We survey building sites for contractors and build our own field gear. Right now people walk the same rounds every day with a scanner on a pole. I'd like you to design a robot for that: a site scanning robot that balances on two legs with wheels for feet. It carries 10 kg on its back, the scanning kit included. That kit looks out to both sides and has a satellite antenna, which should be at least 1.2 m up when the robot stands tall. It also has to duck under a brace at 1.15 m, pass a 450 mm gap, roll at 2.5 m/s, take 15 degree ramps and get up a single 150 mm step. Expect concrete dust, puddles and wheel splash, from -5 to 40 °C.

Two people must be able to lift it into a van, so keep it under 30 kg without extra payload. It runs on the packs we already own: 80 x 50 x 165 mm, 46.8 V, 4.5 Ah, 1,000 W at most, with blade contacts at one end and a keying groove along the top. I want two hours of rounds from a pack, and a swap without tools. Anyone must be able to stop it, on the machine or from the handset. One failed part mustn't keep the legs live, the computers should stay on, and it mustn't just drop.

We'll build 60 a year. This is a premium machine: uptime matters more than the last bit of cost, but I don't want money wasted. Our workshop does small-batch machining and printing, with two fitters on assembly. There's money for one or two small dedicated tools, not for a set of big ones.

## Design

## What the site asks of the legs

The mass budget is 24.4 kg with 2 kg of scanning kit. I size the legs for 24.4 + 10 = 34.4 kg, which leaves 2 kg in hand. About 2.6 kg of each leg hangs below its knee and doesn't load it.

- **Standing, full payload, 95° of knee bend:** (17.2 - 2.6) x 9.81 x 0.3 x sin 47.5° = 32 N m per knee.
- **Deepest crouch, 138°:** 40 N m.
- **Step:** 150 mm is higher than the axle of a 254 mm wheel, so no wheel torque climbs it. A leg must place its wheel on top and lift the body. From a stance at 60°, that knee is bent 104° and alone needs 31.8 x 9.81 x 0.3 x sin 52° = 74 N m.
- **Weight over one wheel:** with the torso level, the roll joint holds about 34.4 x 9.81 x 0.105 = 35 N m.

Each leg therefore has four driven joints: roll, pitch, knee and wheel. Without roll, the weight can't move over one wheel to free the other.

## Leg length against its own tyre

Thigh and shank are 300 mm each. Hip to axle runs from 598 mm at 10° of bend to 215 mm at 138°. Folded, the tyre clears the knee drive's barrel by 215 - 127 - 50 = 38 mm. With 250 mm links, the same fold leaves 2 mm.

The rim is wrapped round the wheel drive. The tyre's middle lies 7 mm from the middle of the drive's output bearing, so the weight hardly tilts it.

## Main choices

| Question | Chosen | Rejected, and why |
|---|---|---|
| Reduction | one planetary stage, 10:1 | 50:1: at 2,400 motor rpm the wheel gives 0.64 m/s. Direct drive: 3.75 N m against 32 |
| Knee drive | at the hip, with a rod | at the knee: the motor's 0.47 kg adds 0.47 x 0.3² = 0.04 kg m² to every swing |
| Knee transmission | parallelogram | belt: 2.7 kN on a pulley of 30 mm radius, plus pretension, for only 128° of travel |
| Thigh | two hollow halves | open plate: leaves linkage and lead in the dust and twists under the offset wheel |

## One drive for eight joints

A 12-tooth sun, three 48-tooth planets and a fixed 108-tooth ring give 10:1. Rated torque is 3.75 x 10 x 0.96 = 36 N m; the drivers cap the peak at 80 N m. The wheels are rated 20 N m, 40 at peak. A crossed-roller bearing of 50 x 66 x 8 mm carries each output, because the pitch joint sees 34.4 x 9.81 x 0.087 = 29 N m of tilt when one upright leg takes the whole weight.

The low ratio lets the ground push the joint back, which balancing needs. Even so, the motor turns several times over a joint's range. In the six leg drives, a 28:32 gear pair turns a second magnet, and the two readings repeat only after 288° of the joint.

## The knee linkage at its ends

Crank and lever are 30 mm long. The lever stands at 164°, so it is square to the rod at 74°, the middle of the range. At both ends its arm shrinks to 13.2 mm, and 80 N m puts 6.1 kN into the rod.

A plain 10 x 12 mm rod would buckle at π² x 71,700 x 1,000 / 300² = 7.9 kN, which is too close. A belly makes it 15 mm deep over the middle. The 10 mm pins are held at both ends: 6,100 / (2 x 78.5) = 39 MPa in shear, and 3,050 x 7.25 / 98 = 226 MPa in bending, where the core yields at about 600.

A rubber pad on the shank meets the thigh from 135° of bend. A second pad in the heel takes the floor when the robot kneels.

## Hips and torso

Both roll drives bolt to one 25 mm bulkhead, whose posts stand inside a folded chassis. Two 6 mm dowels a side, 74 mm apart, carry the pitch torque: 80 / 0.074 = 1.1 kN each, or 60 MPa on the 3 mm sheet.

The battery slides in from the rear. The payload deck closes the top, with the motion computer hung below it. A fixed 315 mm mast lifts the antenna; the legs do the height adjustment.

## Power, stop and the lead to the wheel

The motor bus passes a contactor and a transistor switch in series, each with its own stop channel. Before each start the computer tries each one alone. On a stop it sets the robot down on its heels, and a timer cuts the bus after 2 s regardless. One shared timer, once stuck, would keep both channels live, so each has its own, and the computer tries both before each start. The 24 V side stays on.

An 8 mm harness leaves the bulkhead and loops 200 mm to the knee drive. There its pairs part without a splice. A 6 mm lead goes on inside thigh and shank to the wheel, and a wave in the thigh takes up the knee's travel.

## Pieces, materials and processes

| Family | Material | Process, and what it asks |
|---|---|---|
| Thighs, shanks, hip brackets, cranks, rods | 7075-T6 | milled; pockets with cutter radii, few set-ups |
| Bulkhead, shank covers | 6061-T6 | milled from plate |
| Drive housings, rims | 6061-T6 | turned; critical seats share a chucking |
| Sun, planets | 16MnCr5 | hobbed, case-hardened, bores and seats ground |
| Ring gear | 42CrMo4 | turned from tempered tube, teeth shaped |
| Chassis, deck | 5052-H32 | laser-cut and folded, 3 mm inside radius |
| Torso shells, guard, door | ASA | printed; no tool for 60 a year |
| Ribbed drive caps, 240 a year | ASA | moulded in one small two-plate tool, 1° draft |
| White top cover | ASA sheet | vacuum-formed, 3° draft |

Motors, bearings, tyres, computers, cameras, contactor, converter and filter mats are bought.

## Building and service

1. Build and close the roll and pitch drives on the bench. The knee drives stay open until the harness is plugged in.
2. Press all linkage pins before the linkage meets a thigh bearing, so no press force passes through one.
3. Bolt roll drives, brackets and pitch drives to the bulkhead. Lay the wheel lead in the inner thigh, then close the thigh.
4. Fit wheel drives, shank covers and wheels, then chassis, boards, shells and scanning kit.

A wheel comes off with six screws. The battery door has two thumb screws.

## Against the brief

| Target | Verdict |
|---|---|
| 10 kg payload | Legs: within the motors' continuous rating to about 110° of bend; deeper needs up to 40 N m, for a short time. At 110° each sealed knee drive makes 49 x (sin 55° / sin 30°)² = 132 W of heat; how long it can at 40 °C is to be worked out, then tested. Mounting: missed. The scanning kit takes all four M5 points of the deck, so the other 8 kg needs an adapter plate; where it holds them, clear of mast and camera pods, is to be worked out |
| Under 30 kg | Met on the 24.4 kg budget, with a handle on each side. Solid shank stems and the linkage may add 2 kg; weigh the first one |
| Antenna at 1.2 m | Met: 1.36 m |
| View to both sides | Met: a camera pod on each side reaches 182 mm out, past the handles at 171 mm |
| Under a 1.15 m brace | Met: 1.01 m, briefly when laden |
| 450 mm gap | Met: 392 mm over the knee caps, legs upright |
| 2.5 m/s | Met at 46.8 V: 24 rad/s x 0.127 = 3.0 m/s. The reserve for balancing on a low pack is to be tested |
| 15° ramp | Torque met: 5.5 of 20 N m per wheel laden. Wet grip to be tested |
| 150 mm step | To be tested. 74 of 80 N m at full payload is a thin margin, so the controller starts the step from 30° of bend: 31.8 x 9.81 x 0.3 x sin 44° = 65 N m. The test must also show that the lower leg, with 18 mm of reach left, can pass the weight across to the upper wheel. From upright legs it can't: 151 mm across takes √(197² + 679² - 46²) - 99 = 606 mm of a 598 mm leg, so a narrower or lower stance must be worked out first |
| Two hours per pack | Missed. 211 Wh / 105 W = 2.0 h holds only standing unladen at 60° of bend. Full payload raises the knees' heat from 2 x 21 to about 2 x 49 W, and 211 / (63 + 98) = 1.3 h; driving takes more. So the controller holds rounds at 30° of bend: 49 x (sin 15° / sin 30°)² = 13 W per knee, and 211 / (63 + 26) = 2.4 h standing. Whether the 16 W left cover driving, the converter's loss and the driver boards is to be measured, and the legs keep only 18 mm of reach for hollows |
| Your packs, swapped without tools | Swap met: two thumb screws. Fit not shown: the contacts' pitch and the groove's place are assumed, and must be measured on your packs before tray and socket are made. The controller keeps drives and electronics together under 1,000 W; to be tested |
| Stop | Missed: the robot topples when computer or pack fails, until the set-down controller described below is worked out. To be tested after that. Power may stay on for 2 s. The receiver is on board; the handset itself is still to be chosen |
| Dust, splash, -5 to 40 °C | To be tested. Leg drives are sealed. Torso and scanning housing breathe through slots 3 mm wide, which alone would let dust and splash in, so a 3 mm filter mat is stuck behind each row and vacuumed from outside. What passes the mats, and the computers' heat behind them at 40 °C, are to be tested. The guard has open gaps round the roll drives, so the power board behind it needs a coating or cover, not in the model yet |
| 60 a year, one or two small tools | Tools met: the cap mould and the forming tool make two. A broach for the ring gear would be a third, so a gear shop shapes its teeth with a module 0.6 cutter from the catalogue. Whether two fitters can keep up isn't shown; time the first build |
| Uptime | Not shown: the life of gears, bearings and flexing leads is to be worked out |
| Cost | Not costed; to be priced before release |

Known weak spots: there are no brakes, so an unpowered leg sinks, damped by its motor. Nothing balances the robot then, and it can fall on someone: a small controller with its own tilt sensor and a charge reserve ahead of both switches, still to be sized, must set it down when computer or pack fails. The harness loop is exposed; torn, it would fell the robot. A rigid guard can't follow it through roll and pitch, so it needs a tough sleeve that bends with it, anchored at both ends. So does each pitch lead, 210 mm of which hang free under the floor. Gland and boot fit the bare 8 mm harness, floor grommet and hood the bare 6 mm pitch lead, so how they hold the sleeves too is to be worked out; whether these survive a snag on rebar is to be tested. The model below has no sleeves, set-down controller, adapter plate or power board protection; all four hold up its release. When a leg rolls far out, its knee cap sweeps 97.4 mm about the hip under a torso at 98 mm; that 0.6 mm must be checked under load. The bulkhead's neck is estimated at 170 MPa at 80 N m, and 6061-T6 endures only about 97 MPa for good. It must be thickened, or its load cycles worked out, and needs a strain test.

design.py (build123d, millimetres) builds the pieces and their assembly, and ends with product, the parts list, where each made piece names the folder of its shop programs. Its other words: bodies: what moves as one, the first standing still; joins: how the copies of a body hold; joints: a tree, each at 0 in the pose drawn; loops: pins that close a linkage; couples: gears, screws, belts and cables; rolls: how it runs on the floor; cables: drawn only; order: each copy with the way it comes from, and how far; show: about six seconds of the product at work; along: threaded on before the wire is fixed; bends: pressed aside as the other moves; yearly: how many are made in a year; spec: the ratings, loads, sizes and flows of such a product; drives: what moves each axis; tools: tool points with their payload; balances: it walks, flies, swims or balances; tolerances: datums, sizes and fits that matter, by piece. Part 1 of 5:

FILE: design.py
"""Site scanning robot on two wheeled legs. x is the robot's left, y its rear, z up."""

import math
from collections import namedtuple
from functools import cache

from build123d import *


# ---------------------------------------------------------------- skeleton and pose
HIP_X = 105  # roll axis and leg plane, from the middle
ROLL_Y = -77  # roll output face, ahead of the pitch axis
LINK = 300  # thigh and shank, axis to axis
WHEEL_OUT = 46  # middle of the tyre, outside the leg plane
TYRE_R, TYRE_HALF = 127, 28
ROLL_RANGE = (-22, 80)  # outward
THIGH_RANGE = (-28, 110)  # rearward from plumb
BEND_RANGE = (10, 138)
LEFT, RIGHT = SIDES = (1, -1)
SIDE_NAME = {LEFT: "left", RIGHT: "right"}
ROLL = {LEFT: 2, RIGHT: 8}
SWING = {LEFT: 39, RIGHT: 37}
RIGHT_BEND = 92
SPOKE_TURN = {LEFT: 90, RIGHT: 55}

# ---------------------------------------------------------------- fasteners
PITCH = {3: 0.5, 4: 0.7, 5: 0.8, 6: 1.0}
CLEAR = {3: 3.4, 4: 4.5, 5: 5.5, 6: 6.6}
HEAD_ROOM = {3: 6.2, 4: 7.6, 5: 9.5}
SUNK_HEAD = {3: 6.72, 4: 8.96, 6: 13.44}
PRESS = 0.02  # a dowel's hole is reamed so much under
BEARING_PRESS, NEEDLE_PRESS = 0.015, 0.03  # seats of ball bearings; of drawn cups and rod pins
LEAD = 0.5  # lead-in chamfer
CLINCH = {4: (5.4, 7.9), 5: (6.4, 8.7)}  # self-clinching nuts: hole, body

# ---------------------------------------------------------------- actuator: z = 0 is the output face
CASE_R, CASE_FRONT, CASE_REAR = 50, -4, -54
MOUNT_R, MOUNT_COUNT, MOUNT_GRIP = 45.5, 6, 5  # M4
REAR_R, REAR_COUNT = 47, 8  # M3
CROSS_BORE, CROSS_OD, CROSS_REAR = 50, 66, -12  # crossed-roller bearing RA5008
CLAMP_R, CLAMP_T, CLAMP_SINK = 41, 3, 1.5  # the ring stands in a register of the housing, and so centres the link on the output bearing
NIP = 0.15  # clamp ring and carrier stand off so far, and so bear on the crossed-roller rings first
FLANGE_R, FLANGE_REAR = 27.5, -13.2
PILOT_D, PILOT_H = 16, 2.5
OUTPUT_R, OUTPUT_COUNT = 20, 6  # M5
MODULE, SUN_TEETH, PLANET_TEETH, RING_TEETH = 0.6, 12, 48, 108
SHIFT, BACKLASH = 0.4, 0.06
RATIO, GEAR_EFFICIENCY = 1 + RING_TEETH / SUN_TEETH, 0.96
MOTOR_RATED, MOTOR_PEAK = 3.75, 10  # N m
PLANETS, PLANET_R = 3, MODULE * (SUN_TEETH + PLANET_TEETH) / 2
PLANET_PIN, PLANET_NEEDLE, PLANET_WASHER = (6, 30), (6, 10, 9), (6, 12, 0.5)  # h6; HK0609; DIN 988
PLANET_W, PLANET_PLAY, PLANET_BORE = 9.5, 0.3, 9.99  # N6, a drawn cup's seat in steel
RING_R, RING_FRONT, RING_REAR = 39, -13.5, -23.5
RING_SCREW_R, RING_SCREWS, RING_DOWEL, RING_DOWEL_AT = 36, 6, (3, 12), 30
CARRIER_R, CARRIER_REAR, CARRIER_SCREW_R, CARRIER_SINK = 28, -28, 21.5, 2
SUN_FRONT, SUN_REAR, SUN_NECK_R, SUN_COLLAR = -14, -24.5, 3, (6, -33.5)
NOSE_BEARING, TAIL_BEARING = (5, 11, 5), (8, 16, 5)  # 685 and 688
NOSE_JOURNAL, TAIL_JOURNAL, NOSE_FLOAT = 4.99, 8.006, 0.3  # the tail bearing locates the rotor, the nose slides
NOSE_RELIEF_R, CARRIER_BORE_R, SHIELD_BORE_R = 4.25, 6.5, 6.5
HUB_RIM, HUB_FRONT, HUB_REAR, HUB_BORE, TAIL_FRONT, SHAFT_END = -25, -35, -45.5, 10, -46, -54
KEY, KEY_AT, KEY_SINK = (3, 3, 8), -40.5, 1.8  # DIN 6885
STATOR_R, GAP_R, ROTOR_BORE_R, STACK_FRONT, STACK, WINDING = 44, 35, 31, -26.5, 22, (2, 2.5)  # end turns: front, rear
MAGNET, MAGNET_SINK = (6, 2.5), 1
# vernier: the idler falls one turn behind the rotor in 288 degrees of the output, twice any joint's range, so the two encoders give the joint's angle at switch-on
VERNIER_MODULE, PINION_TEETH, IDLER_TEETH, VERNIER_FLOOR, VERNIER_FRONT, VERNIER_REAR = 0.5, 28, 32, -52, -52.4, -55
IDLER_X, IDLER_BEARING, IDLER_MAGNET = VERNIER_MODULE * (PINION_TEETH + IDLER_TEETH) / 2, (3, 7, 3), (4, 2)  # 683
SHIELD_FRONT, SHIELD_REAR, SHIELD_EDGE, SHIELD_BOSS_R, SHIELD_SWELL = -52.8, -56, 1, 11, [(20.5, -48), (26, -51)]
O_RING, O_GROOVE = (84, 1.5), (2.2, 1.15)
LEAD_SLOT, LEAD_SLOT_R = (14, 5), 38
BOARD_T = 1.6
DRIVER_R, DRIVER_Z, DRIVER_SCREW_R, DRIVER_SCREWS = 35, -58, 30, 4
GAP_PAD, GAP_PAD_X = (16, 34, 2.5), -17.5  # under the bridge: it leads the heat into the end shield
PHASE_ROW = 12
PHASE_WIRES, LINK_WIRES = [(-28, 1.2 + k * PHASE_ROW) for k in (1, 0, -1)], [(9.2, -16.9), (15.2, -16.9)]
THERMISTOR_WIRES = [(-31.3, 7.2), (-27.7, 7.2)]
INLET_X, INLET_PLUG = 10, 6.4  # the supply socket's pins stand back, so that the mated XT30U plug and its cores' bend lie under the cap
INLET_L, INLET_PITCH, INLET_H = 13.1, 5, 5.2  # XT30PW, from its pins to its mouth
CAN_SOCKET_R, CAN_SOCKET_AT, CAN_SOCKET_L, CAN_SOCKET_H = 29.6, 27, 6, 2  # Pico-Lock, one on each side of the inlet
CAP_CROWN, CAP_RIM, CAP_BAND, CAP_GROOVE, CAP_FIN_PITCH, CAP_FINS, CAP_FIN_FLOOR = -68, 3, 32, 2.2, 4.6, 5, 8.8
CAP_ROOM, CAP_PLUG_ROOM, CAP_PLUG_END, CAP_WALL, CAP_RECESS = [(40.6, 0), (40.5, 5.2), (36.5, 7)], 10, 36, 1.7, 8
CAP_SEAM_X, DRAFT = 31, 1
CAP_CORING, CAP_CORING_ARCS = [(44.2, 0), (44.3, 3), (45.3, 3), (48.2, 1.4), (48.3, 0)], [(23, 35), (55, 125), (145, 177)]  # hollows in the moulded rim, between screws and gate
CAP_WELL, CAP_WELL_AT = (4, 4.5, 4.8), (42.5, 12.7)  # a deeper one on each side of the seal
CAP_SWEEP, PLAIN_SWEEP = 97.4, 104.7  # about the hip's centre: knee cap and hood roll under the torso, the pitch caps past each other
HOOD_R, HOOD_L, HOOD_SEAM, HOOD_SCREW_Y, HOOD_SEAT = 60, 14, 46, 12.3, 53.5
HOOD_GRIP, HOOD_WAY = 9, 11  # the length that grips the jacket; the width of the cores' way
HARNESS_D, LEAD_D, CORE_D, SENSOR_LEAD_D, JACKET_SQUEEZE = 8, 6, 2.4, 1.2, 0.6  # each power core is 1.5 mm2; the CAN pair in its sleeve is as thick
LEAD_SEAL, LEAD_SEAL_T, LEAD_SEAL_X, LEAD_SEAL_SQUEEZE = (18, 14, 5.5), 3, 41, 0.7  # its notch in the cap: foot, top, height; it stands on the O-ring
CORE_PITCH, CORE_Z, CORE_SQUEEZE = 3.8, 3, 0.2
BOOT, BOOT_Z, BOOT_WALL, BOOT_CROTCH = (30, 16, 10), -25, 1.5, 6  # run, branch and thickness of the harness's fork
DUCT_TOP, DUCT_END, DUCT_SCREW_Z = 62, -8, -11.5  # the knee's hood runs on along the barrel, over that fork
SEAM_LINE = (0.8, 0.4)  # width and depth of a seam that is sunk into a cover

# ---------------------------------------------------------------- hip
BOSS_R, BOSS_HOLE_R = FLANGE_R, 29
STOP_PIN, STOP_SEAT, STOP_R, STOP_SPARE = (5, 16), 11, 33, 2  # pin, its seat's depth, its radius, degrees past the range
COLLAR_R = 54
PITCH_OUT = -33  # pitch output face, from the leg plane
BRACKET_RING = (PITCH_OUT + CASE_FRONT, -28)
BRACKET_PLATE, BRACKET_HALF, BRACKET_GUSSET = (-71, -63), 30, (5, 6)

# ---------------------------------------------------------------- thigh: x from hip to knee, y to the rear
THIGH_HALF, THIGH_WALL, THIGH_EDGE, HEAD_R, NOSE_R = 27, 3, 5, 54, 24
THIGH_REAR = [(100, 39, 120), (200, 39, 150), (272, 49, 22)]  # corners with their radii
THIGH_FRONT = [(257, -3, 12), (222, -14, 60), (40, -29, 0)]
THIGH_SCREWS = [(64, -20), (141, -14), (226, -5), (260, 41), (54, 41)]
THIGH_DOWELS, THIGH_DOWEL, DOWEL_SLOT_DEPTH = [(102, -17.5), (249, 41)], (4, 12), 6.5
THIGH_BOSS_R, THIGH_SINK, POCKET_R = 5, 9, 4.5
FORK_HALF, FORK_FRONT, FORK_REAR, FORK_PAD = 16, 250, 279, 268
KNEE_OUT = THIGH_HALF + CASE_FRONT  # knee output face
KNEE_CLOCK = 150  # cable hood, from the thigh's axis
FENCE_R, FENCE_T, FENCE_ENDS = 44, 2.5, (138, 215)  # the wheel lead comes down outside it, clear of the crank
LEAD_GRIP_AT, LEAD_GRIP_ANGLE, LEAD_GRIP, LEAD_CUTTER_R = (51, -8), 30, (24, 9), 2.6  # two ribs that grip the lead
LEAD_GUIDE = [(243, 50), (243, 35, 5), (282, 35, 27), (282, 2), (LINK, 0), (330, -10), (330, 50)]  # its way to the knee, under the shank's ear: the outer bank
LEAD_ISLAND = [(226, -5), (233, 10, 6), (265.5, 10, 7)]  # and the inner one, which is the stop bridge's foot
LEAD_COVER_T, LEAD_COVER_START, LEAD_COVER_TONGUE, LEAD_COVER_SPOTS = 1.5, 42, (279, 2.5), [(172, 32.5), (238, 5.5), (272, 36)]
LEAD_COVER_TIP, LEAD_COVER_PLAY = 218, 0.4  # its tip runs so far round the knee's bearing, and into the shank's hood
LEVER, LEVER_ANGLE = 30, 164  # parallelogram
CRANK_T, CRANK_HUB_R, CRANK_WEB_ANGLE, EYE_R, EAR_R = 10, 12.5, 23, 10.5, 11
ROD_T, ROD_W, ROD_PLAY, ROD_BELLY, ROD_TAPER = 12, 10, 0.5, 5, (65, 95)  # the belly, on its front, keeps the rod from buckling
ROD_NEEDLE, ROD_PIN_HEAD = (10, 14, 10), (14, 2)  # HN1010
PIVOT_PIN, PIVOT_SEAT, PIVOT_BOSS_R, PIVOT_LIP = (10, 35), 19, 11, 1  # the crank's second bearing; its pin is captive between its blind seat and the pitch output's pilot
KNEE_BEARING, KNEE_GAP, KNEE_WALL = (15, 35, 11), 0.5, 3  # 6202, one in each cheek
KNEE_PRESS, KNEE_NECK_D, KNEE_THREAD = 0.03, 12, 9.5
KNEE_WASHER_D, KNEE_WASHER_T, KNEE_FLOAT = 20, 4.5, 0.1  # the washers seat on the pin, not on the bearings
STOP_BRIDGE, STOP_BRIDGE_ENDS = [(263, 6), (226, -1)], {1: 268.5, -1: 265.5}  # the knee's stop in both directions; the inner one ends round, for the wheel lead
BUFFER, BUFFER_CORNER, BUFFER_PROUD, BUFFER_ROOM = (18, 12), 3, 4.5, 1.2  # a square pad of 90 Shore A, sunk into the shank with room to bulge
BUFFER_TOUCH, BUFFER_AT = 135, 4  # it meets the bridge at this bend, and so far past the thigh's corner
ROD_SEAL = (10, 1.8)  # an O-ring on each side of the rod's bearing at the knee

# ---------------------------------------------------------------- shank: x from knee to axle, y to the rear, z outward; drawn for the left leg
SHANK_HALF, SHANK_HEAD_R, SHANK_SPLIT, SHANK_CORNER = 13, 17, -15, 6.5  # the tongue in the fork; the cover's seat; inside corners
STEM_X, STEM_HALF, STEM_OUT, STEM_IN, STEM_EDGE, COVER_EDGE, CROWN_R = 205, 15, 7, -21.5, 10, 5, 200
LIMB_ROWS = [  # x; front, rear, outer and inner face; radii of the front ridge, the rear ridge and the inner edges; the inner face's crown
    (-10, -32, 53, 24, -23.6, 2, 4, 2, 4000), (40, -25.5, 39.5, 22, -23.4, 2.5, 5, 2.5, 2500), (105, -18.5, 22.5, 14.5, -22.5, 4.5, 7.5, 4, 500),
    (160, -15.5, 16, 9, -21.7, 8, 9.5, COVER_EDGE, 220), *[(x, -STEM_HALF, STEM_HALF, STEM_OUT, STEM_IN, STEM_EDGE, STEM_EDGE, COVER_EDGE, CROWN_R) for x in (198, STEM_X)],
]  # fmt: skip
HUB_R, HUB_FLARE, HUB_CROWN, HUB_BLEND = 53, 75, -28.5, 120  # the limb widens and swells into the wheel drive's dome
SHOULDER_R, SHOULDER_ENDS, SHOULDER_EDGE = NOSE_R + 0.8, (21, 62), 2  # the shoulders follow the fork's cheeks from one end of the bend to the other
KNEE_HOOD_R, KNEE_HOOD_FROM, KNEE_HOOD_WALL, KNEE_HOOD_DEPTH, KNEE_HOOD_FLOOR = 29.5, 296, 1.5, 7.2, -11.5  # it runs into the fork, over the wheel lead
KNEE_HOOD_ROOM = [(0, -35), (25, -35), (40, -20), (66, -16), (66, 8), (0, 8)]
ROD_SLOT_FLOOR, ROD_SLOT_END = 9, 24  # from the knee's axis, across and along the buffer's seat
HEEL_TILT, HEEL_AT = 18, 32  # the back lies level when the robot kneels, on a second buffer
SHANK_BAYS = [([(32, -6), (54, -17), (70, -17), (70, 26), (50, 31), (32, 17)], 15), ([(78, -16.5), (116, -13), (116, 15), (78, 24)], 9)]  # corners, floor
LEAD_WAY, LEAD_PINCH = (60, 7, 7.5), (124, 144)  # start, width and depth of the lead's groove; where it grips the jacket
COVER_BAY, COVER_BAY_DEPTH = [(80, -14), (116, -11), (116, 13), (80, 22)], 4.5
FOOT_RING_T, FOOT_BORE_R, DOME_ROOMS = 6, 40.5, [(39.5, 7.5), (26, 10)]
FOOT_PLUG, FOOT_PLUG_X, FOOT_PLUG_POCKET = (24, 15.5, 6.4), 226, (30, 16)
FOOT_SEAL, FOOT_SEAL_X, FOOT_WAY, FOOT_DRAIN = (6, 10, 8.7), 207, (200, 247), (190, 6, 1.5)  # the seal shuts the room of plug and board; above it water runs out
FOOT_GASKET_X, FOOT_GASKET_T, FOOT_GASKET_GAP, FOOT_GASKET_LIP, FOOT_CORES = 203, 1.5, 1, 1.5, (239, 14, 4.5)  # the cores' way: start, width, depth
FOOT_RING_SCREWS = [(LINK + t * REAR_R * math.sqrt(0.5), s * REAR_R * math.sqrt(0.5)) for t in SIDES for s in SIDES]
SHANK_SCREWS, SHANK_SCREW_GRIP = [(32, 25), (74, -12), (134, 9), (198, 9), (198, -9), *FOOT_RING_SCREWS], 3.5
DRIVE_OUT = SHANK_SPLIT + FOOT_RING_T - SHIELD_REAR  # wheel output face
DRIVE_CLOCK = 180 + 180 / REAR_COUNT
DRIVE_NOSE_R, DRIVE_BELLY = 43, -36  # a wheel drive's barrel is rounded off toward the spokes, from this height on

# ---------------------------------------------------------------- wheel: z = 0 is the spokes' inner face
STAR_BOSS = 7  # between the spokes and the drive's output
RIM_MID = WHEEL_OUT - DRIVE_OUT - STAR_BOSS
RIM_HALF, RIM_LIP_T, RIM_LIP_R, RIM_SEAT_R, RIM_BORE_R = 25, 2.5, 82, 76.2, 73.5  # 6 inch bead seat, for a 10 x 2.25 tyre
RIM_WEB_R, RIM_WEB_T, RIM_SCREW_R, RIM_SCREW_SPREAD, RIM_LUG_BLEND = 58, 10.5, 62.5, 7, 6.5
RIM_SEAT_W, RIM_HUMP = 7.5, (0.5, 1, 1.5)  # the hump keeps the bead on its seat: height, lead, crest
WELL_R, WELL_HALF, WELL_WALL, STAR_REGISTER = 69.5, 6.5, 2.5, 3  # the beads drop in here to pass the lip, and the air drives them up its ramps
SPOKES, SPOKE_T, SPOKE_W, SPOKE_SLOT, STAR_HUB_R = 3, 6, 28, (34, 59, 9), 29
TYRE_WALL, TYRE_GROOVES = 3.5, (-33, -11, 11, 33)  # degrees from the crown
TYRE_BEAD_R, TYRE_BEAD_W = 74.6, 7  # the bead's rubber before the seat squeezes it
VALVE_D, VALVE_AT, VALVE_BEND = 8, 60, (6, 70)  # in the well's floor, between the beads; its stem bends outward

# ---------------------------------------------------------------- torso: z = 0 at the hip axes
WALL, SEAM = 2.4, 0.3
TUB_X, TUB_BOTTOM, TUB_TOP, TUB_REAR, TUB_EDGE = 104, 98, 255, 110, 11
BROW, BROW_SIDE, CHIN, CROWN = (59, -175, 183), (TUB_X, -126, 183), (57, -153, TUB_BOTTOM), (85, -104, TUB_TOP)
SHOULDER_Z, NAPE = 226, (96, 236)
TAIL = ((TUB_X, 62, TUB_BOTTOM), (TUB_X, 98, 135), (58, TUB_REAR, TUB_BOTTOM))
COVER_LINE = [(-200, 184), (-128, 184), (-90, 209), (130, 209)]  # y, z of the white cover's lower edge
COVER_DRAFT, COVER_SIDE_T = 3, 2.2  # its sides and back lean in from that edge, to leave the forming tool, and are drawn thinner than its roof
REAR_SEAM_Y = 53
SHELL_SCREWS, PANEL_SCREWS = [(-86, 203), (60, 203)], [(-63, 109), (59, 122)]  # y, z
VENTS, VENT_PITCH, VENT_START, VENT_RISE, VENT_W = 11, 7, (-42, 186), (11, 15), 3
SIDE_FILTER, MODULE_FILTER = (90, 21, 3), (94, 30, 3)  # mats behind the vents; the side ones pass over the bulkhead's screw heads
SIDE_FILTER_AT = (VENT_START[0] + ((VENTS - 1) * VENT_PITCH + VENT_RISE[0]) / 2, VENT_START[1] + VENT_RISE[1] / 2)
LIGHT_BAR, LIGHT_Z = (106, 5, 6), 180
PANEL_X, LEDGE = 118, (160, 170)  # the guard's flanks; the heights of their bevelled ledge's outer and inner edge
PANEL_REAR = [(83, 120), (62, TUB_BOTTOM)]
PANEL_HIP, PANEL_SWEEP, PANEL_NOTCH = (-71, 63.5), 11, 11  # the flank sweeps down over the bulkhead's neck, and has a notch for the harness
GUARD_FRONT, GUARD_BOTTOM, GUARD_EDGE = -166, -25, 7
GUARD_CREASE, GUARD_CHIN, GUARD_PEAK, GUARD_HIP = (110, GUARD_FRONT, 76), (54, GUARD_FRONT, -9), (112, -98, 166), (PANEL_X, -128, 62)
GUARD_RECESS, GUARD_RECESS_DEPTH = [(80, 68), (46, 26)], 3
GUARD_UPPER, GUARD_LOWER = (93, 109), (53, 20)  # screws: x, z
GUARD_UPPER_SEAT = -128
HANDLE_Z, HANDLE_X, HANDLE_LEGS, HANDLE_BAR, HANDLE_H, HANDLE_EDGE, HANDLE_GRIP = 148, 171, (-56, 40), 16, 18, 5, 34
HANDLE_FIELD = (26, 30, 0.6)  # sunk into the panel round each leg

# frame and inside
BULK_REAR, BULK_T, BULK_X, BULK_TOP, BULK_BRIDGE, BULK_FLOOR, BULK_RIM, BULK_RIB_Z = -72, 25, 116, 166, -16, 3, 5, 62
BULK_FRONT = BULK_REAR - BULK_T
BULK_POST_W, BULK_POST_TOP, BULK_SCREWS, BULK_THREAD = 16, 196, (127, 152, 177), 10.5
BULK_DOWELS, BULK_DOWEL = (115, 189), (6, 12)  # they carry the hips' pitch torque; reamed through chassis and bulkhead together
BULK_NECK_X, BULK_NECK_TOP = 71, (112, 135)  # the post runs down into the roll collar at full thickness
HARNESS_SLOT, HARNESS_SLOT_FLOOR = (25, 14), 6  # the harness turns out of the neck to the front
COLLAR_LUG, COLLAR_SCREW_R, COLLAR_SCREW_PITCH = (6, 63), 58.5, 8  # the collar's outer half: thickness and reach of its lugs
HARNESS_X, HARNESS_Z, GROMMET_D, HARNESS_BUSH, BUSH_SEAT = 110, 82, 12, (15, 4.5), 3.5  # the gland lies under the guard's flank
GLAND_PLATE, GLAND_SCREW_PITCH = (22, 27, 2), 20  # it squeezes the slit bush onto the harness
EDGE_THREAD = 7  # M3, for gland plate and collar
SHEET, BEND_R = 3, 3
CHASSIS_X, CHASSIS_TOP, CHASSIS_REAR, CHASSIS_BEND_END = 97, 222, 92, 60
CHASSIS_TAB_Z, CHASSIS_TAIL_Z, CHASSIS_TONGUE = 108, 135, (50, 105)
CHASSIS_WINDOWS = [(-5, 190, 84, 30), (-12, 136, 66, 40)]  # y, z, length, height
FLOOR_Z = TUB_BOTTOM + SHEET
DECK_TOP, DECK_LOW, DECK_SHOULDER, DECK_Y = TUB_TOP - WALL, 207, 228, (-80, 86)
DECK_SCREWS, DECK_SCREW_Z, DECK_PORT = (-62, 0, 74), 214, (0, 58, 22)
COVER_SCREWS = [(s * 35, y) for s in SIDES for y in (-72, 66)]
PITCH_LEAD_AT = (66, 48)
BATTERY, BATTERY_REAR, TRAY_PLAY = (80, 165, 50), 107, 0.4
BATTERY_KEY, BATTERY_KEY_X = (3, 2.5), 32  # a rib in the tray and a groove in the pack: it goes in one way up only
TRAY_SCREWS = [(s * 48, y) for s in SIDES for y in (-40, 70)]
PLUG, BLADE, BLADE_PITCH = (24, 11, 12), (1, 8, 6), 7.2
PLUG_FLANGE, PLUG_SCREW_X, TRAY_END = (46, 6, 16), 17.5, 9  # the socket's flange is sunk into the tray's end wall, which takes the pack's push
DOOR, DOOR_SCREW = (108, 3, 62), (48, 146)
COMPUTER, COMPUTER_Y, COMPUTER_SCREWS = (112, 100, 42), -5, (95, 80)
CONVERTER, CONVERTER_AT = (34, 86, 22), (-72, -20)
IMU, IMU_AT = (28, 40, 14), (72, -42)
RECEIVER, RECEIVER_AT = (28, 44, 12), (72, 8)
POWER_BOARD, POWER_CORNER, POWER_T, POWER_Z, POWER_SCREWS = (140, 92), 3, 2, 113, (130, 82)
PLUGS = {  # all on the board's front; each leg has the last four
    "battery": (0, 18), "contactor": (29, 1.2), "coil": (-38, -41), "resistor": (38, -41), "converter": (-32, 39), "power button": (-18, 39),
    "stop button": (-8, 39), "computer": (17, 39), "handset": (42, 39), "thermostat": (52, -41),
    "pitch": (58, 27), "roll": (58, 9), "knee": (58, -9), "wheel": (58, -27),
}  # fmt: skip
CONTACTOR, CONTACTOR_Z, BRAKE_RESISTOR, BRAKE_RESISTOR_Z = (42, 30, 36), 41, (76, 28, 14), 6
STOP_AT, POWER_BUTTON_AT, BUTTON_D = (0, 184), (-50, 184), 16
BACK_RIBS, BACK_RIB = (165, 203), (14, 3)  # they carry a blow on the stop button
DEPTH_CAMERA, DEPTH_CAMERA_Y, DEPTH_CAMERA_SEAT = (84, 24, 24), -130, 3  # on a land in the guard's floor

# ---------------------------------------------------------------- top module
BASE_X, BASE_Y, BASE_T, BASE_FLOOR, BASE_LIP = 73, (-88, 76), 9, 3, 2
BASE_SCREWS = [(s * 55, y) for s in SIDES for y in (-68, 58)]
BASE_FOOT_D = 11
BOX_X, BOX_BOTTOM, BOX_TOP, BOX_REAR, BOX_EDGE = 81, TUB_TOP + BASE_T, 319, 88, 9
FACE_Y, FACE_LEAN, FACE_T, FACE_SCREW_X = -88, 23, 3, 70
DISPLAY_D, DISPLAY_T = 44, 5
STALK_Y, STALK_Z, STALK_D, TUBE_WALL, STALK_L = 0, 292, 22, 2, 66
STALK_FLANGE_R, STALK_FLANGE_T, STALK_BOSS, STALK_SCREW_R = 21.5, 3, (30, 16), 18.3
POD_X, POD_L, POD_R, POD_END_R = 129, 53, 25, (15, 13)
POD_CAMERA = (22, 24)
MAST_Y, MAST_D, MAST_L = 3, 25, 315
MAST_FLANGE_R, MAST_FLANGE_T, SOCKET_D, SOCKET_H, SOCKET_FLOOR, MAST_SCREW_R = 52, 6, 33, 21, 2, 38
MAST_BLEND, ROOF_SCREW_R = (9, 6), 46
TUBE_PLAY = 0.2
PILLAR = (7, 55)  # across flats, length
DISC_R, DISC_T, DOME_R, DOME_H, DOME_ROOM, DOME_SEAM_AT = 100, 5, 44, 29, (30, 22), 62
DOME_SEAM_D = 1.5  # a round groove
ANTENNA = (52, 14)
SCAN_COMPUTER, SCAN_COMPUTER_Y, RADIO, RADIO_AT = (84, 32, 30), -47, (30, 70, 14), (-51, 6)


# ---------------------------------------------------------------- features
def cos(degrees):
    return math.cos(math.radians(degrees))


def sin(degrees):
    return math.sin(math.radians(degrees))


def polar(radius, degrees):
    return radius * cos(degrees), radius * sin(degrees)


def around(radius, count, start=0):
    """Places on a bolt circle."""
    return [Rot(0, 0, start + 360 * k / count) * Pos(radius, 0) for k in range(count)]


def chamfered(corners):
    """The points of a closed outline whose corners are (a, b) or (a, b, chamfer)."""
    points = []
    for before, corner, after in zip([corners[-1], *corners], corners, [*corners[1:], corners[0]]):
        here = Vector(corner[:2])
        ends = [here + (Vector(to[:2]) - here).normalized() * corner[2] for to in (before, after)] if len(corner) > 2 else [here]
        points += [(p.X, p.Y) for p in ends]
    return points


def half_section(corners):
    """The sketch of a round piece from its (radius, z) corners."""
    return Face(Wire.make_polygon([(r, 0, z) for r, z in chamfered(corners)]))


def rounded(face, corners):
    """The face with a radius at each corner (x, y, radius)."""
    for x, y, radius in corners:
        if radius:
            face = face.fillet_2d(radius, [face.vertices().sort_by_distance((x, y, 0))[0]])
    return face


def outline(corners):
    """A sketch through corners (x, y) or (x, y, radius)."""
    face = Face(Wire.make_polygon([c[:2] for c in corners]))
    return rounded(face if face.normal_at().Z > 0 else -face, [c for c in corners if len(c) > 2])


def milled(sketch, radius):
    """What a cutter of that radius can reach of a pocket."""
    with BuildSketch(mode=Mode.PRIVATE) as pocket:
        add(sketch)
        offset(amount=-radius)
        offset(amount=radius)
    return pocket.sketch


def tangent(point, centre, radius, way):
    """Where a line from the point touches the circle."""
    dx, dy = point[0] - centre[0], point[1] - centre[1]
    x, y = polar(radius, math.degrees(math.atan2(dy, dx) + way * math.acos(radius / math.hypot(dx, dy))))
    return centre[0] + x, centre[1] + y


def cut_round(steps):
    """Cuts a round hole down from each place in use; steps are (radius, depth)."""
    corners = [(0, 0), *[(r, -depth) for r, depth in steps]]
    add(Solid.revolve(half_section(corners + [(0, corners[-1][1])] * bool(corners[-1][0])), 360, Axis.Z), mode=Mode.SUBTRACT)


def plain_hole(d, depth):
    cut_round([(d / 2, 0), (d / 2, depth)])


def seat_hole(d, depth, lead=LEAD):
    cut_round([(d / 2 + lead, 0), (d / 2, lead), (d / 2, depth)])


def dowel_hole(d, depth):
    """Reamed, blind, with the drill's point."""
    core = d / 2 - 0.1
    cut_round([(d / 2 + 0.3, 0), (d / 2, 0.3), (d / 2, depth), (core, depth), (core, depth + 1), (0, depth + 1 + 0.6 * core)])


def tapped_hole(d, depth):
    """A blind thread, drilled three pitches deeper."""
    core, end = (d - PITCH[d]) / 2, depth + 3 * PITCH[d]
    cut_round([(d / 2, 0), (d / 2, depth), (core, depth), (core, end), (0, end + 0.6 * core)])


def counterbore(d, sink, depth):
    cut_round([(HEAD_ROOM[d] / 2, 0), (HEAD_ROOM[d] / 2, sink), (CLEAR[d] / 2, sink), (CLEAR[d] / 2, depth)])


def countersink(d, depth):
    cut_round([(SUNK_HEAD[d] / 2, 0), (CLEAR[d] / 2, (SUNK_HEAD[d] - CLEAR[d]) / 2), (CLEAR[d] / 2, depth)])


UP = (Align.CENTER, Align.CENTER, Align.MIN)
DOWN = (Align.CENTER, Align.CENTER, Align.MAX)
FLIP = Rot(180, 0, 0)


def facing(at, way, across=None):
    """A place whose z points that way."""
    return Location(Plane(origin=at, z_dir=way, x_dir=across) if across else Plane(origin=at, z_dir=way))


def band(points, axis_plane, reach=400):
    """A tool body: the outline in that plane, drawn out to both sides."""
    return Solid.extrude(axis_plane.offset(-reach) * outline(points), axis_plane.z_dir * 2 * reach)


# ---------------------------------------------------------------- standard parts
SCREWS = {
    "Ring screw": ("ISO10642", 3, 20), "Carrier screw": ("ISO4762", 4, 20), "Driver screw": ("ISO7380", 3, 6),
    "Cap screw": ("ISO4762", 3, 12), "Drive screw": ("ISO4762", 3, 12), "Mount screw": ("ISO4762", 4, 12),
    "Bracket screw": ("ISO4762", 5, 25), "Thigh hub screw": ("ISO4762", 5, 20), "Crank screw": ("ISO4762", 5, 20),
    "Wheel screw": ("ISO7380", 5, 25), "Rim screw": ("ISO7380", 4, 12), "Thigh screw": ("ISO4762", 3, 25),
    "Knee screw": ("ISO10642", 6, 12), "Shank screw": ("ISO7380", 3, 8), "Socket screw": ("ISO7380", 3, 8),
    "Bulkhead screw": ("ISO7380", 5, 12), "Deck screw": ("ISO7380", 4, 8),
    "Floor screw": ("ISO7380", 3, 8), "Computer screw": ("ISO10642", 3, 8), "Power board screw": ("ISO7380", 3, 8),
    "Shell screw": ("ISO7380", 3, 10), "Panel screw": ("ISO4762", 3, 16), "Guard screw": ("ISO4762", 3, 12),
    "Camera screw": ("ISO7380", 3, 8), "Handle screw": ("ISO4762", 5, 40), "Base screw": ("ISO4762", 5, 12),
    "Module screw": ("ISO10642", 3, 8), "Stalk screw": ("ISO7380", 3, 8), "Mast screw": ("ISO7380", 4, 12),
    "Set screw": ("ISO4026", 4, 4), "Face screw": ("ISO7380", 3, 8), "Shield screw": ("ISO7380", 3, 8),
    "Hood screw": ("ISO7380", 3, 10), "Duct screw": ("ISO7380", 3, 10), "Gland screw": ("ISO7380", 3, 8), "Bay screw": ("ISO7380", 3, 8), "Cover screw": ("ISO7380", 3, 6),
    "Roof screw": ("ISO7380", 3, 10), "Lead cover screw": ("ISO7380", 3, 6), "Collar screw": ("ISO4762", 3, 12),
}  # fmt: skip
LOCKED = [  # screws that turn or shake come with a dry patch of thread lock, which does not harm the printed covers
    f"{name} screw" for name in ("Ring", "Carrier", "Shield", "Driver", "Drive", "Mount", "Bracket", "Thigh hub", "Thigh", "Crank", "Knee",
                                 "Shank", "Wheel", "Rim", "Bulkhead", "Deck", "Handle", "Base", "Mast", "Set", "Hood", "Duct", "Lead cover", "Collar")
]  # fmt: skip
KEY_SIZE = {"ISO4762": {3: 2.5, 4: 3, 5: 4}, "ISO7380": {3: 2, 4: 2.5, 5: 3}, "ISO10642": {3: 2, 6: 4}, "ISO4026": {4: 2}}


@cache
def make_screw(name):
    norm, d, length = SCREWS[name]
    r = d / 2
    if norm == "ISO4762":
        head, top = {3: 2.75, 4: 3.5, 5: 4.25}[d], d
        corners = [(r, 0), (head, 0), (head, top, 0.1 * d)]
    elif norm == "ISO7380":
        head, top = 0.95 * d, 0.55 * d
        corners = [(r, 0), (head, 0), (head, 0.08 * d), (0.85 * d, 0.24 * d), (0.45 * d, top)]
    elif norm == "ISO10642":
        head, top = SUNK_HEAD[d] / 2, 0
        corners = [(r, r - head), (head, 0)]
    else:
        top, corners = 0, [(r, 0)]
    with BuildPart() as screw:
        revolve(half_section([(0, -length), (r, -length, 0.12 * d), *corners, (0, top)]), Axis.Z)
        with BuildSketch(Plane.XY.offset(top)):
            RegularPolygon(KEY_SIZE[norm][d] / 2, 6, major_radius=False)
        extrude(amount=-0.45 * d, mode=Mode.SUBTRACT)
    return screw.part


@cache
def make_ring(bore, outside, width, edge=0.3):
    with BuildPart() as ring:
        revolve(half_section([(bore / 2, 0, edge), (outside / 2, 0, edge), (outside / 2, width, edge), (bore / 2, width, edge)]), Axis.Z)
    return ring.part


def race(size):
    return size[0] + (size[1] - size[0]) * 0.32


def make_inner_ring(size):
    return make_ring(size[0], race(size), size[2], 0.2)


def make_outer_ring(size):
    return make_ring(race(size), size[1], size[2], 0.2)


def make_needle_bearing(size):
    return make_ring(size[0] + 0.03, size[1], size[2])


@cache
def make_dowel(size):
    d, length = size
    with BuildPart() as dowel:
        revolve(half_section([(0, 0), (d / 2, 0, d / 10), (d / 2, length, d / 10), (0, length)]), Axis.Z)
    return dowel.part


@cache
def make_insert(d, length):
    with BuildPart() as insert:
        Cylinder((d + 1) / 2, length, align=DOWN)
        plain_hole(d, length)
    return insert.part


@cache
def make_clinch_nut(d):
    shank, body = (size / 2 for size in CLINCH[d])
    with BuildPart() as nut:
        revolve(half_section([(d / 2, -0.9), (shank, -0.9), (shank, 0), (body, 0), (body, 2), (d / 2, 2)]), Axis.Z)
    return nut.part


# ---------------------------------------------------------------- actuator
STACK_REAR = STACK_FRONT - STACK
CROSS_W, REGISTER_FLOOR = CASE_FRONT - CROSS_REAR, CASE_FRONT - CLAMP_SINK
CROSS_RACE = (CROSS_BORE + CROSS_OD) / 2
NOSE_SEAT_R, TAIL_SEAT_R = ((bearing[1] - BEARING_PRESS) / 2 for bearing in (NOSE_BEARING, TAIL_BEARING))
NOSE_FRONT = FLANGE_REAR + NOSE_BEARING[2]
TAIL_REAR, NOSE_SHOULDER = TAIL_FRONT - TAIL_BEARING[2], FLANGE_REAR - NOSE_FLOAT
PLANET_REAR = FLANGE_REAR - PLANET_WASHER[2] - PLANET_PLAY / 2 - PLANET_W
CARRIER_FLOOR = PLANET_REAR - PLANET_PLAY / 2 - PLANET_WASHER[2]
MAGNET_FACE = SHAFT_END + MAGNET_SINK - MAGNET[1]
IDLER_SEAT_D, IDLER_RELIEF_D = IDLER_BEARING[1] + 0.03, IDLER_BEARING[1] - 1.5

HOUSING = [
    (CROSS_OD / 2, REGISTER_FLOOR, 0.3), (CLAMP_R, REGISTER_FLOOR), (CLAMP_R, CASE_FRONT, 0.3),
    (CASE_R, CASE_FRONT, LEAD), (CASE_R, CASE_REAR, LEAD), (STATOR_R, CASE_REAR, LEAD),
    (STATOR_R, STACK_FRONT), (STATOR_R - 1, STACK_FRONT), (STATOR_R - 1, RING_FRONT - 3), (RING_R, RING_FRONT - 3, LEAD),
    (RING_R, RING_FRONT), (CROSS_RACE / 2 + 1.5, RING_FRONT), (CROSS_RACE / 2 + 1.5, CROSS_REAR), (CROSS_OD / 2, CROSS_REAR),
]  # fmt: skip
CLAMP_RING = [
    (CROSS_RACE / 2 + 1, CASE_FRONT), (CROSS_OD / 2 + 0.2, CASE_FRONT), (CROSS_OD / 2 + 0.2, REGISTER_FLOOR + NIP), (CLAMP_R - 0.02, REGISTER_FLOOR + NIP, 0.15),
    (CLAMP_R - 0.02, CASE_FRONT + CLAMP_T, 0.3), (CROSS_RACE / 2 + 1, CASE_FRONT + CLAMP_T),
]  # fmt: skip
OUTPUT_FLANGE = [
    (0, PILOT_H), (PILOT_D / 2 - 0.02, PILOT_H, LEAD), (PILOT_D / 2 - 0.02, 0), (FLANGE_R, 0, 0.3), (FLANGE_R, CASE_FRONT),
    (CROSS_BORE / 2, CASE_FRONT), (CROSS_BORE / 2, FLANGE_REAR, 0.3), (NOSE_SEAT_R, FLANGE_REAR, 0.3),
    (NOSE_SEAT_R, NOSE_FRONT), (NOSE_RELIEF_R, NOSE_FRONT), (NOSE_RELIEF_R, NOSE_FRONT + 1), (0, NOSE_FRONT + 1),
]  # fmt: skip
CARRIER = [
    (CARRIER_BORE_R, CARRIER_REAR), (CARRIER_R, CARRIER_REAR, LEAD), (CARRIER_R, CROSS_REAR), (CROSS_BORE / 2 + 0.02, CROSS_REAR, 0.3),
    (CROSS_BORE / 2 + 0.02, FLANGE_REAR - NIP), (CARRIER_BORE_R, FLANGE_REAR - NIP),
]  # fmt: skip
SUN_TIP_R = MODULE * (SUN_TEETH / 2 + 1 + SHIFT)
SUN_SHAFT = [
    (0, NOSE_FRONT), (NOSE_JOURNAL / 2, NOSE_FRONT, 0.3), (NOSE_JOURNAL / 2, NOSE_SHOULDER), (SUN_NECK_R, NOSE_SHOULDER), (SUN_NECK_R, SUN_FRONT),
    (SUN_TIP_R, SUN_FRONT, 0.3), (SUN_TIP_R, SUN_REAR), (SUN_NECK_R, SUN_REAR), (SUN_NECK_R, SUN_COLLAR[1]), SUN_COLLAR, (SUN_COLLAR[0], HUB_FRONT),
    ((HUB_BORE + PRESS) / 2, HUB_FRONT), ((HUB_BORE + PRESS) / 2, TAIL_FRONT, 0.3), (TAIL_JOURNAL / 2, TAIL_FRONT), (TAIL_JOURNAL / 2, SHAFT_END, 0.3),
    (MAGNET[0] / 2 + 0.05, SHAFT_END), (MAGNET[0] / 2 + 0.05, SHAFT_END + MAGNET_SINK), (0, SHAFT_END + MAGNET_SINK),
]  # fmt: skip
PLANET_TIP_R = MODULE * (PLANET_TEETH / 2 + 1 - SHIFT)
PLANET_BLANK = [(PLANET_BORE / 2, 0, 0.3), (PLANET_TIP_R, 0), (PLANET_TIP_R, PLANET_W), (PLANET_BORE / 2, PLANET_W, 0.3)]
RING_TIP_R = MODULE * (RING_TEETH / 2 - 0.9 - SHIFT)
RING_BLANK = [(RING_TIP_R, RING_REAR), (RING_R - 0.05, RING_REAR, LEAD), (RING_R - 0.05, RING_FRONT, LEAD), (RING_TIP_R, RING_FRONT)]
ROTOR_HUB = [
    (HUB_BORE / 2, HUB_FRONT, LEAD), (CARRIER_R + 1, HUB_FRONT), (CARRIER_R + 1, HUB_RIM), (ROTOR_BORE_R + 2, HUB_RIM),
    (ROTOR_BORE_R + 2, STACK_FRONT), (ROTOR_BORE_R - 0.03, STACK_FRONT), (ROTOR_BORE_R - 0.03, HUB_FRONT - 4, LEAD), (10, HUB_FRONT - 4),
    (10, HUB_REAR, LEAD), (HUB_BORE / 2, HUB_REAR, LEAD),
]  # fmt: skip
END_SHIELD = [
    (TAIL_SEAT_R, TAIL_FRONT, 0.3), (SHIELD_BOSS_R, TAIL_FRONT, LEAD), (SHIELD_BOSS_R, SHIELD_SWELL[0][1]), *SHIELD_SWELL, (SHIELD_SWELL[1][0], SHIELD_FRONT),
    (STATOR_R - 0.02, SHIELD_FRONT, 0.3), (STATOR_R - 0.02, CASE_REAR), (CASE_R, CASE_REAR), (CASE_R, SHIELD_REAR, SHIELD_EDGE),
    (SHIELD_BORE_R, SHIELD_REAR), (SHIELD_BORE_R, TAIL_REAR), (TAIL_SEAT_R, TAIL_REAR),
]  # fmt: skip
PINION_TIP_R, IDLER_TIP_R = (VERNIER_MODULE * (teeth / 2 + 1) for teeth in (PINION_TEETH, IDLER_TEETH))
PINION_BORE = TAIL_BEARING[0] - PRESS
PINION_BLANK = [
    (PINION_BORE / 2, TAIL_REAR, 0.3), (race(TAIL_BEARING) / 2, TAIL_REAR), (race(TAIL_BEARING) / 2, VERNIER_FRONT),
    (PINION_TIP_R, VERNIER_FRONT), (PINION_TIP_R, VERNIER_REAR), (PINION_BORE / 2, VERNIER_REAR),
]  # fmt: skip
IDLER_END, IDLER_JOURNAL = VERNIER_FLOOR + IDLER_BEARING[2], IDLER_BEARING[0] - 0.03
IDLER_BLANK = [
    (0, IDLER_END), (IDLER_JOURNAL / 2, IDLER_END, 0.3), (IDLER_JOURNAL / 2, VERNIER_FLOOR), (2.1, VERNIER_FLOOR), (2.1, VERNIER_FRONT), (IDLER_TIP_R, VERNIER_FRONT),
    (IDLER_TIP_R, VERNIER_REAR), (IDLER_MAGNET[0] / 2 + 0.05, VERNIER_REAR), (IDLER_MAGNET[0] / 2 + 0.05, MAGNET_FACE + IDLER_MAGNET[1]), (0, MAGNET_FACE + IDLER_MAGNET[1]),
]  # fmt: skip

MOUNT_HOLES = around(MOUNT_R, MOUNT_COUNT, 30)
REAR_HOLES = around(REAR_R, REAR_COUNT)
CAP_HOLES, SHIELD_HOLES = REAR_HOLES[1::2], REAR_HOLES[2::4]
OUTPUT_HOLES = around(OUTPUT_R, OUTPUT_COUNT, 30)
PLANET_AXES = around(PLANET_R, PLANETS)
CARRIER_HOLES = around(CARRIER_SCREW_R, PLANETS, 180 / PLANETS)
RING_HOLES = around(RING_SCREW_R, RING_SCREWS)
RING_DOWEL_HOLE = Pos(*polar(RING_SCREW_R, RING_DOWEL_AT))
DRIVER_HOLES = around(DRIVER_SCREW_R, DRIVER_SCREWS, 45)
IDLER_AXIS = Pos(IDLER_X, 0)
HOOD_SCREW_Z = SHIELD_REAR + HOOD_L - HOOD_GRIP / 2
HOOD_HOLES, DUCT_HOLES = ([facing((HOOD_SEAT, s * HOOD_SCREW_Y, z), (1, 0, 0)) for s in SIDES] for z in (HOOD_SCREW_Z, DUCT_SCREW_Z))
DUCT_THREAD = SCREWS["Duct screw"][2] + 1


def flank(teeth, shift, thinner, low, high, module=MODULE):
    """Three (radius, degrees from the tooth's middle) on a 20 degree involute."""
    involute = lambda a: math.tan(a) - a
    base = module * teeth / 2 * cos(20)
    half = (math.pi / 2 + 2 * shift * math.tan(math.radians(20)) - thinner / module) / teeth + involute(math.radians(20))
    return [(r, math.degrees(half - involute(math.acos(min(base / r, 1))))) for r in (low, (low + high) / 2, high)]


def teeth_sketch(teeth, shift, thinner, root, tip, module=MODULE):
    """A toothed outline with a tooth on +x."""
    low = max(root, module * teeth / 2 * cos(20))
    side, step, edges = flank(teeth, shift, thinner, low, tip, module), 360 / teeth, []
    for k in range(teeth):
        rise, fall = ([polar(r, k * step + way * a) for r, a in side] for way in (-1, 1))
        feet = [polar(root, k * step + a) for a in (-side[0][1], side[0][1], step - side[0][1])]
        edges += [Edge.make_three_point_arc(*rise), Edge.make_line(rise[2], fall[2]), Edge.make_three_point_arc(*fall[::-1]), Edge.make_line(*feet[1:])]
        if low > root:
            edges += [Edge.make_line(feet[0], rise[0]), Edge.make_line(fall[0], feet[1])]
    return Face(Wire(edges))


def gear_sketch(teeth, shift, module=MODULE):
    return teeth_sketch(teeth, shift, BACKLASH, module * (teeth / 2 - 1.25 + shift), module * (teeth / 2 + 1 + shift), module)


RING_GAPS = (RING_TEETH, -SHIFT, -BACKLASH, RING_TIP_R, MODULE * (RING_TEETH / 2 + 1.25 - SHIFT))


def housing_holes():
    with Locations((0, 0, CASE_FRONT)):
        with Locations(*RING_HOLES):
            plain_hole(CLEAR[3], CASE_FRONT - RING_FRONT)
        with Locations(RING_DOWEL_HOLE):
            plain_hole(RING_DOWEL[0] - PRESS, CASE_FRONT - RING_FRONT)
    with Locations(Pos(0, 0, CASE_REAR) * FLIP), Locations(*REAR_HOLES):
        tapped_hole(3, 8)

@cache
def make_housing():
    with BuildPart() as housing:
        revolve(half_section(HOUSING), Axis.Z)
        housing_holes()
        with Locations((0, 0, CASE_FRONT)), Locations(*MOUNT_HOLES):
            tapped_hole(4, 8.5)
        with Locations(*HOOD_HOLES):  # M3; the bonded stator shuts them
            plain_hole(3, HOOD_SEAT - STATOR_R + 3)
        with Locations(*DUCT_HOLES):
            tapped_hole(3, DUCT_THREAD)
    return housing.part


def wheel_housing_section():
    with BuildSketch(mode=Mode.PRIVATE) as half:
        add(outline(chamfered(HOUSING)))
        with BuildLine():
            TangentArc((CASE_R, DRIVE_BELLY), (DRIVE_NOSE_R, CASE_FRONT), tangent=(0, 1))
            Polyline((DRIVE_NOSE_R, CASE_FRONT), (CASE_R + 1, CASE_FRONT), (CASE_R + 1, DRIVE_BELLY), (CASE_R, DRIVE_BELLY))
        make_face(mode=Mode.SUBTRACT)
    return half.face()


@cache
def make_wheel_drive_housing():
    """It is held from behind, by the shank, and so needs no rim for screws in front."""
    with BuildPart() as housing:
        revolve(Plane.XZ * wheel_housing_section(), Axis.Z)
        housing_holes()
    return housing.part


@cache
def make_clamp_ring():
    with BuildPart() as ring:
        revolve(half_section(CLAMP_RING), Axis.Z)
        with Locations((0, 0, CASE_FRONT + CLAMP_T)), Locations(*RING_HOLES):
            countersink(3, CLAMP_T + CLAMP_SINK)
    return ring.part


@cache
def make_output_flange():
    with BuildPart() as flange:
        revolve(half_section(OUTPUT_FLANGE), Axis.Z)
        with Locations(*OUTPUT_HOLES):
            plain_hole(5, -FLANGE_REAR)  # M5
        with Locations(*CARRIER_HOLES):
            plain_hole(4, -FLANGE_REAR)  # M4
        with Locations(*PLANET_AXES):
            seat_hole(PLANET_PIN[0] - NEEDLE_PRESS, -FLANGE_REAR, 0.3)
    return flange.part


@cache
def make_planet_carrier():
    with BuildPart() as carrier:
        revolve(half_section(CARRIER), Axis.Z)
        with BuildSketch(Plane.XY.offset(CARRIER_FLOOR)):  # room for the gears, between three pillars
            with Locations(*PLANET_AXES):
                Circle(PLANET_TIP_R + 0.8)
            Circle(PLANET_R - 3)
        extrude(amount=CROSS_REAR - CARRIER_FLOOR, mode=Mode.SUBTRACT)
        with Locations((0, 0, CARRIER_FLOOR)), Locations(*PLANET_AXES):
            seat_hole(PLANET_PIN[0] + 0.02, CARRIER_FLOOR - CARRIER_REAR, 0.3)
        with Locations(Pos(0, 0, CARRIER_REAR) * FLIP), Locations(*CARRIER_HOLES):
            counterbore(4, CARRIER_SINK, FLANGE_REAR - CARRIER_REAR)
    return carrier.part


@cache
def make_sun_shaft():
    with BuildPart() as shaft:
        revolve(half_section(SUN_SHAFT), Axis.Z)
        with BuildSketch(Plane.XY.offset(SUN_REAR)):
            Circle(SUN_TIP_R + 1)
            add(gear_sketch(SUN_TEETH, SHIFT), mode=Mode.SUBTRACT)
        extrude(amount=SUN_FRONT - SUN_REAR, mode=Mode.SUBTRACT)
        with BuildSketch(Plane.YZ.offset(HUB_BORE / 2 - KEY_SINK)), Locations((0, KEY_AT)):
            SlotOverall(KEY[2], KEY[0], rotation=90)
        extrude(amount=KEY[1], mode=Mode.SUBTRACT)
    return shaft.part


@cache
def make_key():
    with BuildPart() as key:
        with BuildSketch(Plane.YZ.offset(HUB_BORE / 2 - KEY_SINK)), Locations((0, KEY_AT)):
            SlotOverall(KEY[2], KEY[0], rotation=90)
        extrude(amount=KEY[1])
    return key.part


@cache
def make_planet():
    with BuildPart() as planet:
        extrude(gear_sketch(PLANET_TEETH, -SHIFT), amount=PLANET_W, dir=(0, 0, 1))
        cut = [(PLANET_BORE / 2 + 0.3, 0), (PLANET_BORE / 2, 0.3), (PLANET_BORE / 2, PLANET_W - 0.3), (PLANET_BORE / 2 + 0.3, PLANET_W)]
        with Locations((0, 0, PLANET_W)):
            cut_round(cut)
    return planet.part


def make_thrust_washer():
    return make_ring(PLANET_WASHER[0] + 0.1, *PLANET_WASHER[1:], 0.05)


def vernier_gear(blank, teeth):
    with BuildPart() as gear:
        revolve(half_section(blank), Axis.Z)
        with BuildSketch(Plane.XY.offset(VERNIER_REAR)):
            Circle(IDLER_TIP_R + 1)
            add(gear_sketch(teeth, 0, VERNIER_MODULE), mode=Mode.SUBTRACT)
        extrude(amount=VERNIER_FRONT - VERNIER_REAR, mode=Mode.SUBTRACT)
    return gear.part


@cache
def make_vernier_pinion():
    return vernier_gear(PINION_BLANK, PINION_TEETH)


@cache
def make_vernier_idler():
    return vernier_gear(IDLER_BLANK, IDLER_TEETH)


@cache
def make_ring_gear():
    with BuildPart() as ring:
        revolve(half_section([(RING_TIP_R - 1, RING_REAR), *RING_BLANK[1:3], (RING_TIP_R - 1, RING_FRONT)]), Axis.Z)
        extrude(Pos(0, 0, RING_REAR) * teeth_sketch(*RING_GAPS), amount=RING_FRONT - RING_REAR, dir=(0, 0, 1), mode=Mode.SUBTRACT)
        with Locations((0, 0, RING_FRONT)):
            with Locations(*RING_HOLES):
                plain_hole(3, RING_FRONT - RING_REAR)  # M3
            with Locations(RING_DOWEL_HOLE):
                dowel_hole(RING_DOWEL[0] + 0.02, RING_DOWEL[1] / 2 + 0.5)
    return ring.part


KEYWAY_TO = HUB_BORE / 2 + 1.4
HUB_WINDOWS = (around(19.5, 6), 12)


@cache
def make_rotor_hub():
    with BuildPart() as hub:
        revolve(half_section(ROTOR_HUB), Axis.Z)
        with Locations((0, 0, HUB_FRONT)):
            Box(KEYWAY_TO, KEY[0], HUB_FRONT - HUB_REAR, align=(Align.MIN, Align.CENTER, Align.MAX), mode=Mode.SUBTRACT)
            with Locations(*HUB_WINDOWS[0]):
                plain_hole(HUB_WINDOWS[1], HUB_FRONT - HUB_REAR)
    return hub.part


@cache
def make_stator():
    inner, outer = GAP_R + 1, STATOR_R - 1.5
    with BuildPart() as stator:
        revolve(half_section([
            (GAP_R, STACK_FRONT), (inner, STACK_FRONT), (inner, STACK_FRONT + WINDING[0], 0.8), (outer, STACK_FRONT + WINDING[0], 0.8), (outer, STACK_FRONT),
            (STATOR_R - 0.02, STACK_FRONT, 0.3), (STATOR_R - 0.02, STACK_REAR), (outer, STACK_REAR), (outer, STACK_REAR - WINDING[1], 0.8),
            (inner, STACK_REAR - WINDING[1], 0.8), (inner, STACK_REAR), (GAP_R, STACK_REAR)]), Axis.Z)  # fmt: skip
    return stator.part


def make_rotor():
    return make_ring(2 * ROTOR_BORE_R, 2 * GAP_R - 1, STACK)


@cache
def make_end_shield():
    with BuildPart() as shield:
        revolve(half_section(END_SHIELD), Axis.Z)
        with Locations(Pos(0, 0, SHIELD_REAR) * FLIP):
            with Locations(*DRIVER_HOLES):
                Cylinder(3.2, SHIELD_REAR - DRIVER_Z, align=UP)
            with Locations(*REAR_HOLES):
                plain_hole(CLEAR[3], CASE_REAR - SHIELD_REAR)
        with Locations(Pos(0, 0, SHIELD_FRONT)):
            with Locations(*DRIVER_HOLES):
                plain_hole(3, SHIELD_FRONT - DRIVER_Z)  # M3
        with BuildSketch(Plane.XY.offset(SHIELD_REAR)), Locations((-LEAD_SLOT_R, 0)):  # for the three phases and the thermistor's lead
            SlotOverall(*LEAD_SLOT, rotation=90)
        extrude(amount=SHIELD_FRONT - SHIELD_REAR, mode=Mode.SUBTRACT)
        with BuildSketch(Plane.XY.offset(SHIELD_REAR)):  # room for the vernier
            Circle(PINION_TIP_R + 0.8)
            with Locations(IDLER_AXIS):
                Circle(IDLER_TIP_R + 0.8)
        extrude(amount=VERNIER_FLOOR - SHIELD_REAR, mode=Mode.SUBTRACT)
        with Locations(IDLER_AXIS * Pos(0, 0, VERNIER_FLOOR) * FLIP):
            seat_hole(IDLER_SEAT_D, IDLER_BEARING[2], 0.3)
            plain_hole(IDLER_RELIEF_D, SHIELD_SWELL[0][1] - VERNIER_FLOOR)
        with BuildSketch(Plane.XY.offset(SHIELD_REAR)):
            Circle(sum(O_RING) / 2 + O_GROOVE[0] / 2)
            Circle(sum(O_RING) / 2 - O_GROOVE[0] / 2, mode=Mode.SUBTRACT)
        extrude(amount=O_GROOVE[1], mode=Mode.SUBTRACT)
    return shield.part


@cache
def make_o_ring(size):
    with BuildPart() as ring:
        Torus(sum(size) / 2, size[1] / 2)
    return ring.part


@cache
def make_driver_board():
    with BuildPart() as board:
        Cylinder(DRIVER_R, BOARD_T, align=UP)
        with Locations((0, 0, BOARD_T)), Locations(*DRIVER_HOLES):
            plain_hole(3.2, BOARD_T)
        for spots, d in ((PHASE_WIRES + LINK_WIRES, 2.15), (THERMISTOR_WIRES, 0.6)):
            with Locations((0, 0, BOARD_T)), Locations(*spots):
                plain_hole(d, BOARD_T)
    return board.part


CAP_H = SHIELD_REAR - CAP_CROWN
BOARD_ROOM = [(0, 0), *CAP_ROOM, (0, CAP_ROOM[-1][1])]


def dome(inset=0):
    """What a knee cap may fill; z = 0 lies on the end shield."""
    return Pos(0, 0, SHIELD_REAR - KNEE_OUT) * Rot(0, 0, 180) * Solid.make_sphere(CAP_SWEEP - inset)


def lead_seal_outline(grow=0):
    foot, top, height = LEAD_SEAL
    edge = [((foot + grow) / 2, 0, 0), ((top + grow) / 2, height + grow, 1.5)]
    return outline([*edge, *[(-y, z, radius) for y, z, radius in edge[::-1]]])
